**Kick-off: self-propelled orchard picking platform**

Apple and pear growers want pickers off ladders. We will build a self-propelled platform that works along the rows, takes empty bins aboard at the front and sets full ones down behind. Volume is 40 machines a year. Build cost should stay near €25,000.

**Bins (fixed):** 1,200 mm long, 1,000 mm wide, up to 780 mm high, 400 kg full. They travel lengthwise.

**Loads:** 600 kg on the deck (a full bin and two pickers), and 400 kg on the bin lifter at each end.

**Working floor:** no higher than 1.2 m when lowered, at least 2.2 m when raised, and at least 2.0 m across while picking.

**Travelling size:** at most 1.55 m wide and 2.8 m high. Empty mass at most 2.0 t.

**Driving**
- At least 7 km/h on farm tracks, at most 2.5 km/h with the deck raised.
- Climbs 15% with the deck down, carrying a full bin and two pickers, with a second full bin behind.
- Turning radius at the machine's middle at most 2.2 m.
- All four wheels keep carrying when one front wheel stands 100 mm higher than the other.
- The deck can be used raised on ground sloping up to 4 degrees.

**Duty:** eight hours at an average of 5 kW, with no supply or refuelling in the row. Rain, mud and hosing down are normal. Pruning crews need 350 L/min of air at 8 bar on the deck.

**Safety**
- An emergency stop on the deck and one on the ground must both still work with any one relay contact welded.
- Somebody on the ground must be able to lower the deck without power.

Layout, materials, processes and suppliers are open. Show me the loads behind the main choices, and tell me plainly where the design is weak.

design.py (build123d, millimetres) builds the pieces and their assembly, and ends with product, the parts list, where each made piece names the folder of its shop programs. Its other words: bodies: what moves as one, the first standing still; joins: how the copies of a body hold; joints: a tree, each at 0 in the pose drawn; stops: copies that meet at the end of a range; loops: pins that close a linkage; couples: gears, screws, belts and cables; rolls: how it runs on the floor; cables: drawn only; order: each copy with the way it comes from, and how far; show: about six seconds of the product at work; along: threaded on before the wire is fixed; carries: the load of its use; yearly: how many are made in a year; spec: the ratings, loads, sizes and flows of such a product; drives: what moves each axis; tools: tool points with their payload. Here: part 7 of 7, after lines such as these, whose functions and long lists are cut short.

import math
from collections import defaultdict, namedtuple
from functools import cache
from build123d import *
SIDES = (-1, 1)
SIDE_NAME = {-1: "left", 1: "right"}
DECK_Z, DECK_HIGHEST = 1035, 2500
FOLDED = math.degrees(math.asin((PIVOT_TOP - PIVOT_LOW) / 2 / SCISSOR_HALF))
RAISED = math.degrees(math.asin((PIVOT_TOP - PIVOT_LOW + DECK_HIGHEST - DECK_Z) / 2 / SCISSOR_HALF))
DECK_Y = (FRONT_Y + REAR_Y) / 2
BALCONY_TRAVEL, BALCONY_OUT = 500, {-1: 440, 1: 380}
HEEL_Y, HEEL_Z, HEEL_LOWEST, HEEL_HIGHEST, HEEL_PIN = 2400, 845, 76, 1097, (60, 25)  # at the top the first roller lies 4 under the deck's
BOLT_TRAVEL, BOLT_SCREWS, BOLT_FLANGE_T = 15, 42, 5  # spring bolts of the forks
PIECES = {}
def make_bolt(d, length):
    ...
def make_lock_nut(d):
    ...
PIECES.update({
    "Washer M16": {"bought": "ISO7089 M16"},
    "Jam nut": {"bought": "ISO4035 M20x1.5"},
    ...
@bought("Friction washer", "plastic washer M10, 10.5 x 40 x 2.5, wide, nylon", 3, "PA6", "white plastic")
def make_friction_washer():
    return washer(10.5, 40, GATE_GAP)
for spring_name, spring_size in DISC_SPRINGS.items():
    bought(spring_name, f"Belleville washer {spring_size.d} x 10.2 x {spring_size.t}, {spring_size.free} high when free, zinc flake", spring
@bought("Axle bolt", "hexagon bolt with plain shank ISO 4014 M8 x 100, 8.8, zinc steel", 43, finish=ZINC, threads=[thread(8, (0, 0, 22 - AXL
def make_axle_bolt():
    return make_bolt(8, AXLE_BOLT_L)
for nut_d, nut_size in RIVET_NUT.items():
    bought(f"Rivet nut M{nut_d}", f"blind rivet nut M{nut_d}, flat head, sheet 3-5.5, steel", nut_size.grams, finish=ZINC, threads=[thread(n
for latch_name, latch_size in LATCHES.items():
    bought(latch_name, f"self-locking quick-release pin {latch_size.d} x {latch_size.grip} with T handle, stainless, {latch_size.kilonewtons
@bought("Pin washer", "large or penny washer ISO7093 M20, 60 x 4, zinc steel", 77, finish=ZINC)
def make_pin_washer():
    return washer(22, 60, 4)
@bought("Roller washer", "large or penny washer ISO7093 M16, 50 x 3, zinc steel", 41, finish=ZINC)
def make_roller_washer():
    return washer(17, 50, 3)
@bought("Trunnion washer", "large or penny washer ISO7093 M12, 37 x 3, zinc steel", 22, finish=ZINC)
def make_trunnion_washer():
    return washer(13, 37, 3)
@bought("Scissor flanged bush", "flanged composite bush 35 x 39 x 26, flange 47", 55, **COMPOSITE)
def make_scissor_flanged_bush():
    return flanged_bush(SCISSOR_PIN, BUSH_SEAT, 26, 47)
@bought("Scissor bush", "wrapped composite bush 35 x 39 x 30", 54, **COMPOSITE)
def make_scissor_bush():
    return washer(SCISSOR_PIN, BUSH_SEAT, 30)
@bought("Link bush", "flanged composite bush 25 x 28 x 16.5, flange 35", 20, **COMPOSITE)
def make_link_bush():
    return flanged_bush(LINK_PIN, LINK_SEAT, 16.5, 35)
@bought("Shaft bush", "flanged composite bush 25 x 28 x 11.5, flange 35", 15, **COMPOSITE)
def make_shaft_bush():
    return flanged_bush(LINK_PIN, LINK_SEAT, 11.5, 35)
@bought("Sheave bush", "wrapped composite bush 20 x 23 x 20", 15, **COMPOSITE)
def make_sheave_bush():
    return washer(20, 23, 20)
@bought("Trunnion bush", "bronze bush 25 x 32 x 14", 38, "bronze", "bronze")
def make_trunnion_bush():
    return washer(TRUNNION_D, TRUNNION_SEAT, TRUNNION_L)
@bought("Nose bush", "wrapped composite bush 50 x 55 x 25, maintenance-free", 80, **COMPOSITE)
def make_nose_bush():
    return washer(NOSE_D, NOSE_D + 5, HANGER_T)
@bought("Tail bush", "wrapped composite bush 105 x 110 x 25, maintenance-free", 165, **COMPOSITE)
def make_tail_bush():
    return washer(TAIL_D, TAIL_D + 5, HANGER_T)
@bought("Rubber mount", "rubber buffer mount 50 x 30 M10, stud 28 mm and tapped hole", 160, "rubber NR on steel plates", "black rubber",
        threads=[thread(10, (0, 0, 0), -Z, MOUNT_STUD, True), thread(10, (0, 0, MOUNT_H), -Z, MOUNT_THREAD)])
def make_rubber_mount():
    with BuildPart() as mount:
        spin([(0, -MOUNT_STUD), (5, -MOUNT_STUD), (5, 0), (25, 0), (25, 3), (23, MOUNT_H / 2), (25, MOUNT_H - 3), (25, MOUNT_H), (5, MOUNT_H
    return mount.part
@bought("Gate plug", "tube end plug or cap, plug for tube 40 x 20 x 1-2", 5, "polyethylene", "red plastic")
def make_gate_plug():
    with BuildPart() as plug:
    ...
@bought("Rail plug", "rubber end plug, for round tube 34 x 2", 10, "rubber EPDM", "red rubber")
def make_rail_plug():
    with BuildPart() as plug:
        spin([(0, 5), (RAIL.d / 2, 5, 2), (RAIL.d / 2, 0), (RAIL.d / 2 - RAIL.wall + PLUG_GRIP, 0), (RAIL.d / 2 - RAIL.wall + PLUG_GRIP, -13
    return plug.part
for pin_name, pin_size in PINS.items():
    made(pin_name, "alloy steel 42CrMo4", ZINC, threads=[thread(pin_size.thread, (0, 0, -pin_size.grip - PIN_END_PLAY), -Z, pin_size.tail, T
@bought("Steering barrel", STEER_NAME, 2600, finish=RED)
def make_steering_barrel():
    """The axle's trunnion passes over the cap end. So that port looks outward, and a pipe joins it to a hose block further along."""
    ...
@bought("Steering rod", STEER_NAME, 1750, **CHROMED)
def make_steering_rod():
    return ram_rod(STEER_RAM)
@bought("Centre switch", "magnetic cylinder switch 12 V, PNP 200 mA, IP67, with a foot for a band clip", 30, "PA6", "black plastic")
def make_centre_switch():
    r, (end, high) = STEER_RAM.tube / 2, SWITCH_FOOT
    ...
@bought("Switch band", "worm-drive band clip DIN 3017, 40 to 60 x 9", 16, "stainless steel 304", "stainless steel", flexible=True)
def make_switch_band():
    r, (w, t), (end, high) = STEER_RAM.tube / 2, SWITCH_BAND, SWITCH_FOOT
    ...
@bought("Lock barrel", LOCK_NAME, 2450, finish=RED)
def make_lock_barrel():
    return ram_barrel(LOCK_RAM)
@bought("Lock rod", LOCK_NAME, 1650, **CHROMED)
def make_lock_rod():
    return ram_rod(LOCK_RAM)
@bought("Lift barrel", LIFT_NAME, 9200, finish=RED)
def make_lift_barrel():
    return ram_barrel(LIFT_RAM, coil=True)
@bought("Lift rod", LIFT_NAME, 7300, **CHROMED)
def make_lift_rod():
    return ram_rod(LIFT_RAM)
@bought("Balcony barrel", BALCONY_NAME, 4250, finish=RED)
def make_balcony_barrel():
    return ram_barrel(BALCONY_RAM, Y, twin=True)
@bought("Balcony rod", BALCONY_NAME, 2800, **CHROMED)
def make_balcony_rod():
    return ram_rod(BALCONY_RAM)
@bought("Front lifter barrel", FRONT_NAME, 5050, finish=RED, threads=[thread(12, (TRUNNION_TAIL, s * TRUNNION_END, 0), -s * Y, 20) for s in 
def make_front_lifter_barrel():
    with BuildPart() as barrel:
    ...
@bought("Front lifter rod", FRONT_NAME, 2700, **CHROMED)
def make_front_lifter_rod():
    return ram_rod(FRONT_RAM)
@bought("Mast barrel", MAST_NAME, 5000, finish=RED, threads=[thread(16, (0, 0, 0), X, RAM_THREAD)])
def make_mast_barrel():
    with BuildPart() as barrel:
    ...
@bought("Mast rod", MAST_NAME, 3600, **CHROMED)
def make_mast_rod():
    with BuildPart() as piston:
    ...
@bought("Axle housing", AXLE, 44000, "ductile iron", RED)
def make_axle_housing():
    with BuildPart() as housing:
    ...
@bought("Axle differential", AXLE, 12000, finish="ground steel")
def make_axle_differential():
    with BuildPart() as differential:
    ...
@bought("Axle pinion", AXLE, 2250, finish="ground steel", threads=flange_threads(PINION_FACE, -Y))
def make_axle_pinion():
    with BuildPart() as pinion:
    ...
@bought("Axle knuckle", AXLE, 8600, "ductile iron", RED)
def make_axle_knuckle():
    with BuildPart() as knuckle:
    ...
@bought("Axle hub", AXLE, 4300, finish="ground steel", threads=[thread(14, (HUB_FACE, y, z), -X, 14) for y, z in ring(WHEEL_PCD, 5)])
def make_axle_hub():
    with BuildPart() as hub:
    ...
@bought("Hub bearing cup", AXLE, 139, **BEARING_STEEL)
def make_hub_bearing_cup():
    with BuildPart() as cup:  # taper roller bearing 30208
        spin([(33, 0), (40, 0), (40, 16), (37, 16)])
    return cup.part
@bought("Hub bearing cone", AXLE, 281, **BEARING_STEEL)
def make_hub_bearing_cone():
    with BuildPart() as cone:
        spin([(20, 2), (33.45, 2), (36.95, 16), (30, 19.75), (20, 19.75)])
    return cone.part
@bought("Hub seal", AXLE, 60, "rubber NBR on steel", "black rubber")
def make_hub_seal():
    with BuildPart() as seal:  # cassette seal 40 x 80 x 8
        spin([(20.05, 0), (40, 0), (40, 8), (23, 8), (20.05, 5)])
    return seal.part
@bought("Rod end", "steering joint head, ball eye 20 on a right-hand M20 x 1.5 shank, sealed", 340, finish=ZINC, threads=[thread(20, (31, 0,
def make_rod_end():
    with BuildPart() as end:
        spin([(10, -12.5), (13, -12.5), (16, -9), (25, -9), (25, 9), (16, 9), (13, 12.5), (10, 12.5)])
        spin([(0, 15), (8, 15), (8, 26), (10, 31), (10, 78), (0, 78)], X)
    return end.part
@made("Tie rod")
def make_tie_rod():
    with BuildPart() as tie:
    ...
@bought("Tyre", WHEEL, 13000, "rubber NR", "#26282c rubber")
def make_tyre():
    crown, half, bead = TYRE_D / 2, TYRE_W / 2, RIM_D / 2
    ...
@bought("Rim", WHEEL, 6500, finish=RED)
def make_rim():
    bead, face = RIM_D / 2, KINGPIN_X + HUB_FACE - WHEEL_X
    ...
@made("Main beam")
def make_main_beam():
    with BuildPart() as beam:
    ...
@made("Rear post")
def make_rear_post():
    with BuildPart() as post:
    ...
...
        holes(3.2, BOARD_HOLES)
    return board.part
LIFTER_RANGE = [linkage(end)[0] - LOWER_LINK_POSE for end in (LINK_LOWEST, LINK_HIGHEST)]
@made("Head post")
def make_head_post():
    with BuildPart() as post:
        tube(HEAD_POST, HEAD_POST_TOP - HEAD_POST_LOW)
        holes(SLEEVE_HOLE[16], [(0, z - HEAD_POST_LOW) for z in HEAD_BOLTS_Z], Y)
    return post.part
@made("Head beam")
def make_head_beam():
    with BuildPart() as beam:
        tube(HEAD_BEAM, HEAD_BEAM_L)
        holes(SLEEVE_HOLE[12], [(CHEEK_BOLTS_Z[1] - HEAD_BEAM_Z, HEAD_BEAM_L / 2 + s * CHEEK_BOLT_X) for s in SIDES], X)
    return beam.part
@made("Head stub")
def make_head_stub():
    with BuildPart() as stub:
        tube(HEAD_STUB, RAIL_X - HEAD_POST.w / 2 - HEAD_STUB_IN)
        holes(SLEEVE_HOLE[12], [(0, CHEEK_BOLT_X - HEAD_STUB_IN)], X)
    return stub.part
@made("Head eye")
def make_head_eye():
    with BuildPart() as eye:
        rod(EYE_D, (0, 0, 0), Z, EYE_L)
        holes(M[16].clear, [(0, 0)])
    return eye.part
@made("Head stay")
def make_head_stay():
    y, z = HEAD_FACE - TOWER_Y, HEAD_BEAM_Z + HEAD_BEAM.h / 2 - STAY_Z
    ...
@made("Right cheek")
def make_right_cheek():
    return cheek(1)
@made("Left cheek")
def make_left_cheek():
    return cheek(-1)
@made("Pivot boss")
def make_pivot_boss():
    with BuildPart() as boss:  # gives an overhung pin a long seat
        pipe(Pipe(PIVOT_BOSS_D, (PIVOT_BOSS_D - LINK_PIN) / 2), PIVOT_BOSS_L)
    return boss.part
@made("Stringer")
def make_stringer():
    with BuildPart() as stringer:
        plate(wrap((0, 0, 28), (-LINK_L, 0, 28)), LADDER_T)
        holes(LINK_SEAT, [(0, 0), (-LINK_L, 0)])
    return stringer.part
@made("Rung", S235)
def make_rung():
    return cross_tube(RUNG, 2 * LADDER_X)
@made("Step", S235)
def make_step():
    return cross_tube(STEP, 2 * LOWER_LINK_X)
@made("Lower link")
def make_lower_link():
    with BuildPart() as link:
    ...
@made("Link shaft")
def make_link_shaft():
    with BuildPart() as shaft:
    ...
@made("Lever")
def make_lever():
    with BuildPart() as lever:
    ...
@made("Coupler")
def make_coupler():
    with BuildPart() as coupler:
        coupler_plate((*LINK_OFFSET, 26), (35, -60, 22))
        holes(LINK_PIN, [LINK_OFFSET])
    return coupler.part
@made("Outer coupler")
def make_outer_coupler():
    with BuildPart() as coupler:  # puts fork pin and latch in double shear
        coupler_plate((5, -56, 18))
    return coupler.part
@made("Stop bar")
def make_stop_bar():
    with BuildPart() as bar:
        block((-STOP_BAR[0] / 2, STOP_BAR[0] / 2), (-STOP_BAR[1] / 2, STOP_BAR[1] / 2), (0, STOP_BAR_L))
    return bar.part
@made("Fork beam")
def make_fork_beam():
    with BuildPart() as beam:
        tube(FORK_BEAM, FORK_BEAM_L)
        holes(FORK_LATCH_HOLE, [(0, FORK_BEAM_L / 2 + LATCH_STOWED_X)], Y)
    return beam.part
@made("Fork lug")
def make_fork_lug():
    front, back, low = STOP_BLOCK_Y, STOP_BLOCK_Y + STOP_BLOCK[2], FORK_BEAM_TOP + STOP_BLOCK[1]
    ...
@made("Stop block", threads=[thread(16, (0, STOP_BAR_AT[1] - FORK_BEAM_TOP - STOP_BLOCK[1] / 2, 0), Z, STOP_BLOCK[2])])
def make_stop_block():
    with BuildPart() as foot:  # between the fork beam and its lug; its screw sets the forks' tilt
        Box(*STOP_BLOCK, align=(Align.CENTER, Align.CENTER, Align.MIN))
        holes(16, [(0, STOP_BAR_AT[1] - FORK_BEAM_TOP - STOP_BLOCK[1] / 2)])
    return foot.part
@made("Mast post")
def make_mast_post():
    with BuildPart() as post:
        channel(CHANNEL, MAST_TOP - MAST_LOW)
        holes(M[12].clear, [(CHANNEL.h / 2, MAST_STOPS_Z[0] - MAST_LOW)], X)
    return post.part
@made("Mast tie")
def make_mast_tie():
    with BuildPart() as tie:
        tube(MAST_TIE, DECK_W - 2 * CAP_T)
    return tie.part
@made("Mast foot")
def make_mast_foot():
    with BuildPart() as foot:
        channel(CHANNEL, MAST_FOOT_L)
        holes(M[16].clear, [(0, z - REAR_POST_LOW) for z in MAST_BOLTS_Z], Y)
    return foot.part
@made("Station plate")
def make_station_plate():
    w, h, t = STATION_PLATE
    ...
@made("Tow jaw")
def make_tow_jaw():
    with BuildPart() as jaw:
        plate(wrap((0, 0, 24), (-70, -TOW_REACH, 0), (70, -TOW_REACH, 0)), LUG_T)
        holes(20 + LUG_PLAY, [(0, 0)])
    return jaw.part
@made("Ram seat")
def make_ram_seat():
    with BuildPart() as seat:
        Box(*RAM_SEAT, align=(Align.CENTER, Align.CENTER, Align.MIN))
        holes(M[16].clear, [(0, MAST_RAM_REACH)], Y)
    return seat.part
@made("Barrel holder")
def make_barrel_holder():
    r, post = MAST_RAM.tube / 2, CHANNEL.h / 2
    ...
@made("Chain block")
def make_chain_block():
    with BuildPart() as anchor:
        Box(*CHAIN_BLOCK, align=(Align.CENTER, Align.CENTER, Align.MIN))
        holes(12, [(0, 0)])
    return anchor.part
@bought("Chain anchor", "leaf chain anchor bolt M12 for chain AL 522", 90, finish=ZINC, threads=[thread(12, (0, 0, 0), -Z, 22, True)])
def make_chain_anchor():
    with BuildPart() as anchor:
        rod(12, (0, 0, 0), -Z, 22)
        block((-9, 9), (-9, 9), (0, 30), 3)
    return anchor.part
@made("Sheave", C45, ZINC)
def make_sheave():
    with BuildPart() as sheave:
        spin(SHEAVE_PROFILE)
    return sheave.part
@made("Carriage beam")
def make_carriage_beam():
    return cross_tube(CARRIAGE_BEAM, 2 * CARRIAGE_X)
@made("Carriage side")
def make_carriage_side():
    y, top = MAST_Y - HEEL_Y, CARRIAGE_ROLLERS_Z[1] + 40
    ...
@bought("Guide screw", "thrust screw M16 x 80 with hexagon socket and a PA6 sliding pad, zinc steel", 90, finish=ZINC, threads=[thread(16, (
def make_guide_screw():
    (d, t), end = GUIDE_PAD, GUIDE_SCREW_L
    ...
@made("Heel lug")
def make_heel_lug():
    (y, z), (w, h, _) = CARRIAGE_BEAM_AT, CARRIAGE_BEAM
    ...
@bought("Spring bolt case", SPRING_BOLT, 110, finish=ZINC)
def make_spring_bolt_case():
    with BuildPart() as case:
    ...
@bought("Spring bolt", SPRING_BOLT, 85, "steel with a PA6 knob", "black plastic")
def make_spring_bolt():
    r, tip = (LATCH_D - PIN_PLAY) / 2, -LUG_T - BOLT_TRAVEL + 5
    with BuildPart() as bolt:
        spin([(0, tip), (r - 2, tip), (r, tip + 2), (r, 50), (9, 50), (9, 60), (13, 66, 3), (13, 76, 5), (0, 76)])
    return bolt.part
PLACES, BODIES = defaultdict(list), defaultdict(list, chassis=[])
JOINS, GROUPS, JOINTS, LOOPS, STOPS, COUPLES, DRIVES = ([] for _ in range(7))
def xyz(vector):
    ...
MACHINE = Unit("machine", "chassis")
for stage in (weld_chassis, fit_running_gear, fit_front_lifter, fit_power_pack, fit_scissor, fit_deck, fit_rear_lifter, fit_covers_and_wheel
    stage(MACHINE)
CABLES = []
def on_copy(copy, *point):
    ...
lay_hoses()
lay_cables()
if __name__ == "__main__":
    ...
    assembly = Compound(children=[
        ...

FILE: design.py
        *[place * make_bolt(5, 35) for place in PLACES["Bolt M5x35"]],  # Bolt M5x35
        *[place * make_bolt(16, 25) for place in PLACES["Bolt M16x25"]],  # Bolt M16x25
        *[place * make_lock_nut(10) for place in PLACES["Lock nut M10"]],  # Lock nut M10
        *[place * make_bolt(10, 90) for place in PLACES["Bolt M10x90"]],  # Bolt M10x90
        *[place * make_bolt(10, 50) for place in PLACES["Bolt M10x50"]],  # Bolt M10x50
        *[place * make_bolt(10, 65) for place in PLACES["Bolt M10x65"]],  # Bolt M10x65
        *[place * make_bolt(10, 120) for place in PLACES["Bolt M10x120"]],  # Bolt M10x120
        *[place * make_lock_nut(6) for place in PLACES["Lock nut M6"]],  # Lock nut M6
        *[place * make_bolt(12, 100) for place in PLACES["Bolt M12x100"]],  # Bolt M12x100
        *[place * make_bolt(16, 130) for place in PLACES["Bolt M16x130"]],  # Bolt M16x130
        *[place * make_bolt(6, 16) for place in PLACES["Bolt M6x16"]],  # Bolt M6x16
        *[place * make_bolt(14, 20) for place in PLACES["Bolt M14x20"]],  # Bolt M14x20
    ])

product = {
    "name": "Self-propelled orchard harvesting platform",
    "yearly": 40,
    "pieces": PIECES,
    "bodies": dict(BODIES),
    "joins": JOINS,
    "joints": JOINTS,
    "stops": STOPS,
    "loops": LOOPS,
    "couples": COUPLES,
    "drives": DRIVES,
    "rolls": {"along": [0, -1, 0], "driven_by": "front left wheel",
              "wheels": [[f"{wheel} wheel", f"Tyre-{k + 1}"] for k, wheel in enumerate(("front left", "front right", "rear left", "rear right"))]},
    "tools": [{"on": "Floor-1", "at": [0, DECK_Y, DECK_Z], "payload_kg": 600},  # a full bin and two pickers
              {"on": "Fork beam-1", "at": [0, -1450, 360], "payload_kg": 400},
              {"on": "Carriage beam-1", "at": [0, 2930, HEEL_Z], "payload_kg": 400}],  # a bin's middle, with the rear forks down
    "carries": [{"on": ["Deck track-1", "Deck track-2"], "newtons": 4000}, {"on": ["Balcony floor-1"], "newtons": 1000}, {"on": ["Balcony floor-2"], "newtons": 1000}],
    "cables": CABLES,
    "order": GROUPS + MACHINE.steps,
    "show": [
        {"move": {"front left wheel": 180, "front steering": 20, "rear steering": -20, "rear left latch": BOLT_TRAVEL, "rear right latch": BOLT_TRAVEL}, "seconds": 1},
        {"move": {"front left wheel": 360, "front steering": 0, "rear steering": 0, "rear left fork": 90, "rear right fork": 90}, "seconds": 1},
        {"move": {"rear left latch": 0, "rear right latch": 0}, "seconds": 0.2},
        {"move": {"front lifter": LIFTER_RANGE[1], "rear lifter": HEEL_LOWEST - HEEL_Z, "rear left catch": CATCH_RELEASE, "rear right catch": CATCH_RELEASE}, "seconds": 1.2},
        {"move": {"front lifter": 0, "rear lifter": 0, "rear left catch": 0, "rear right catch": 0}, "seconds": 0.8},
        {"move": {"deck lift": RAISED - FOLDED}, "seconds": 1.5},
        {"move": {f"{SIDE_NAME[s]} balcony": -BALCONY_OUT[s] for s in SIDES}, "seconds": 1},
    ],
    "spec": {"volts": 12, "grams": 1_700_000,
             "flows": [{"of": "hydraulic oil", "in": xyz(on_copy("Tank union-2", 0, 0, 15)), "out": xyz(on_copy("Suction elbow-1", 35, 0, SUCTION_HOSE_X)), "bore": 14},
                       {"of": "diesel", "in": xyz(on_copy("Filler neck-2", 0, 0, 20)), "out": xyz(on_copy("Fuel cock-1", 0, 0, 40)), "bore": 5}]},
}
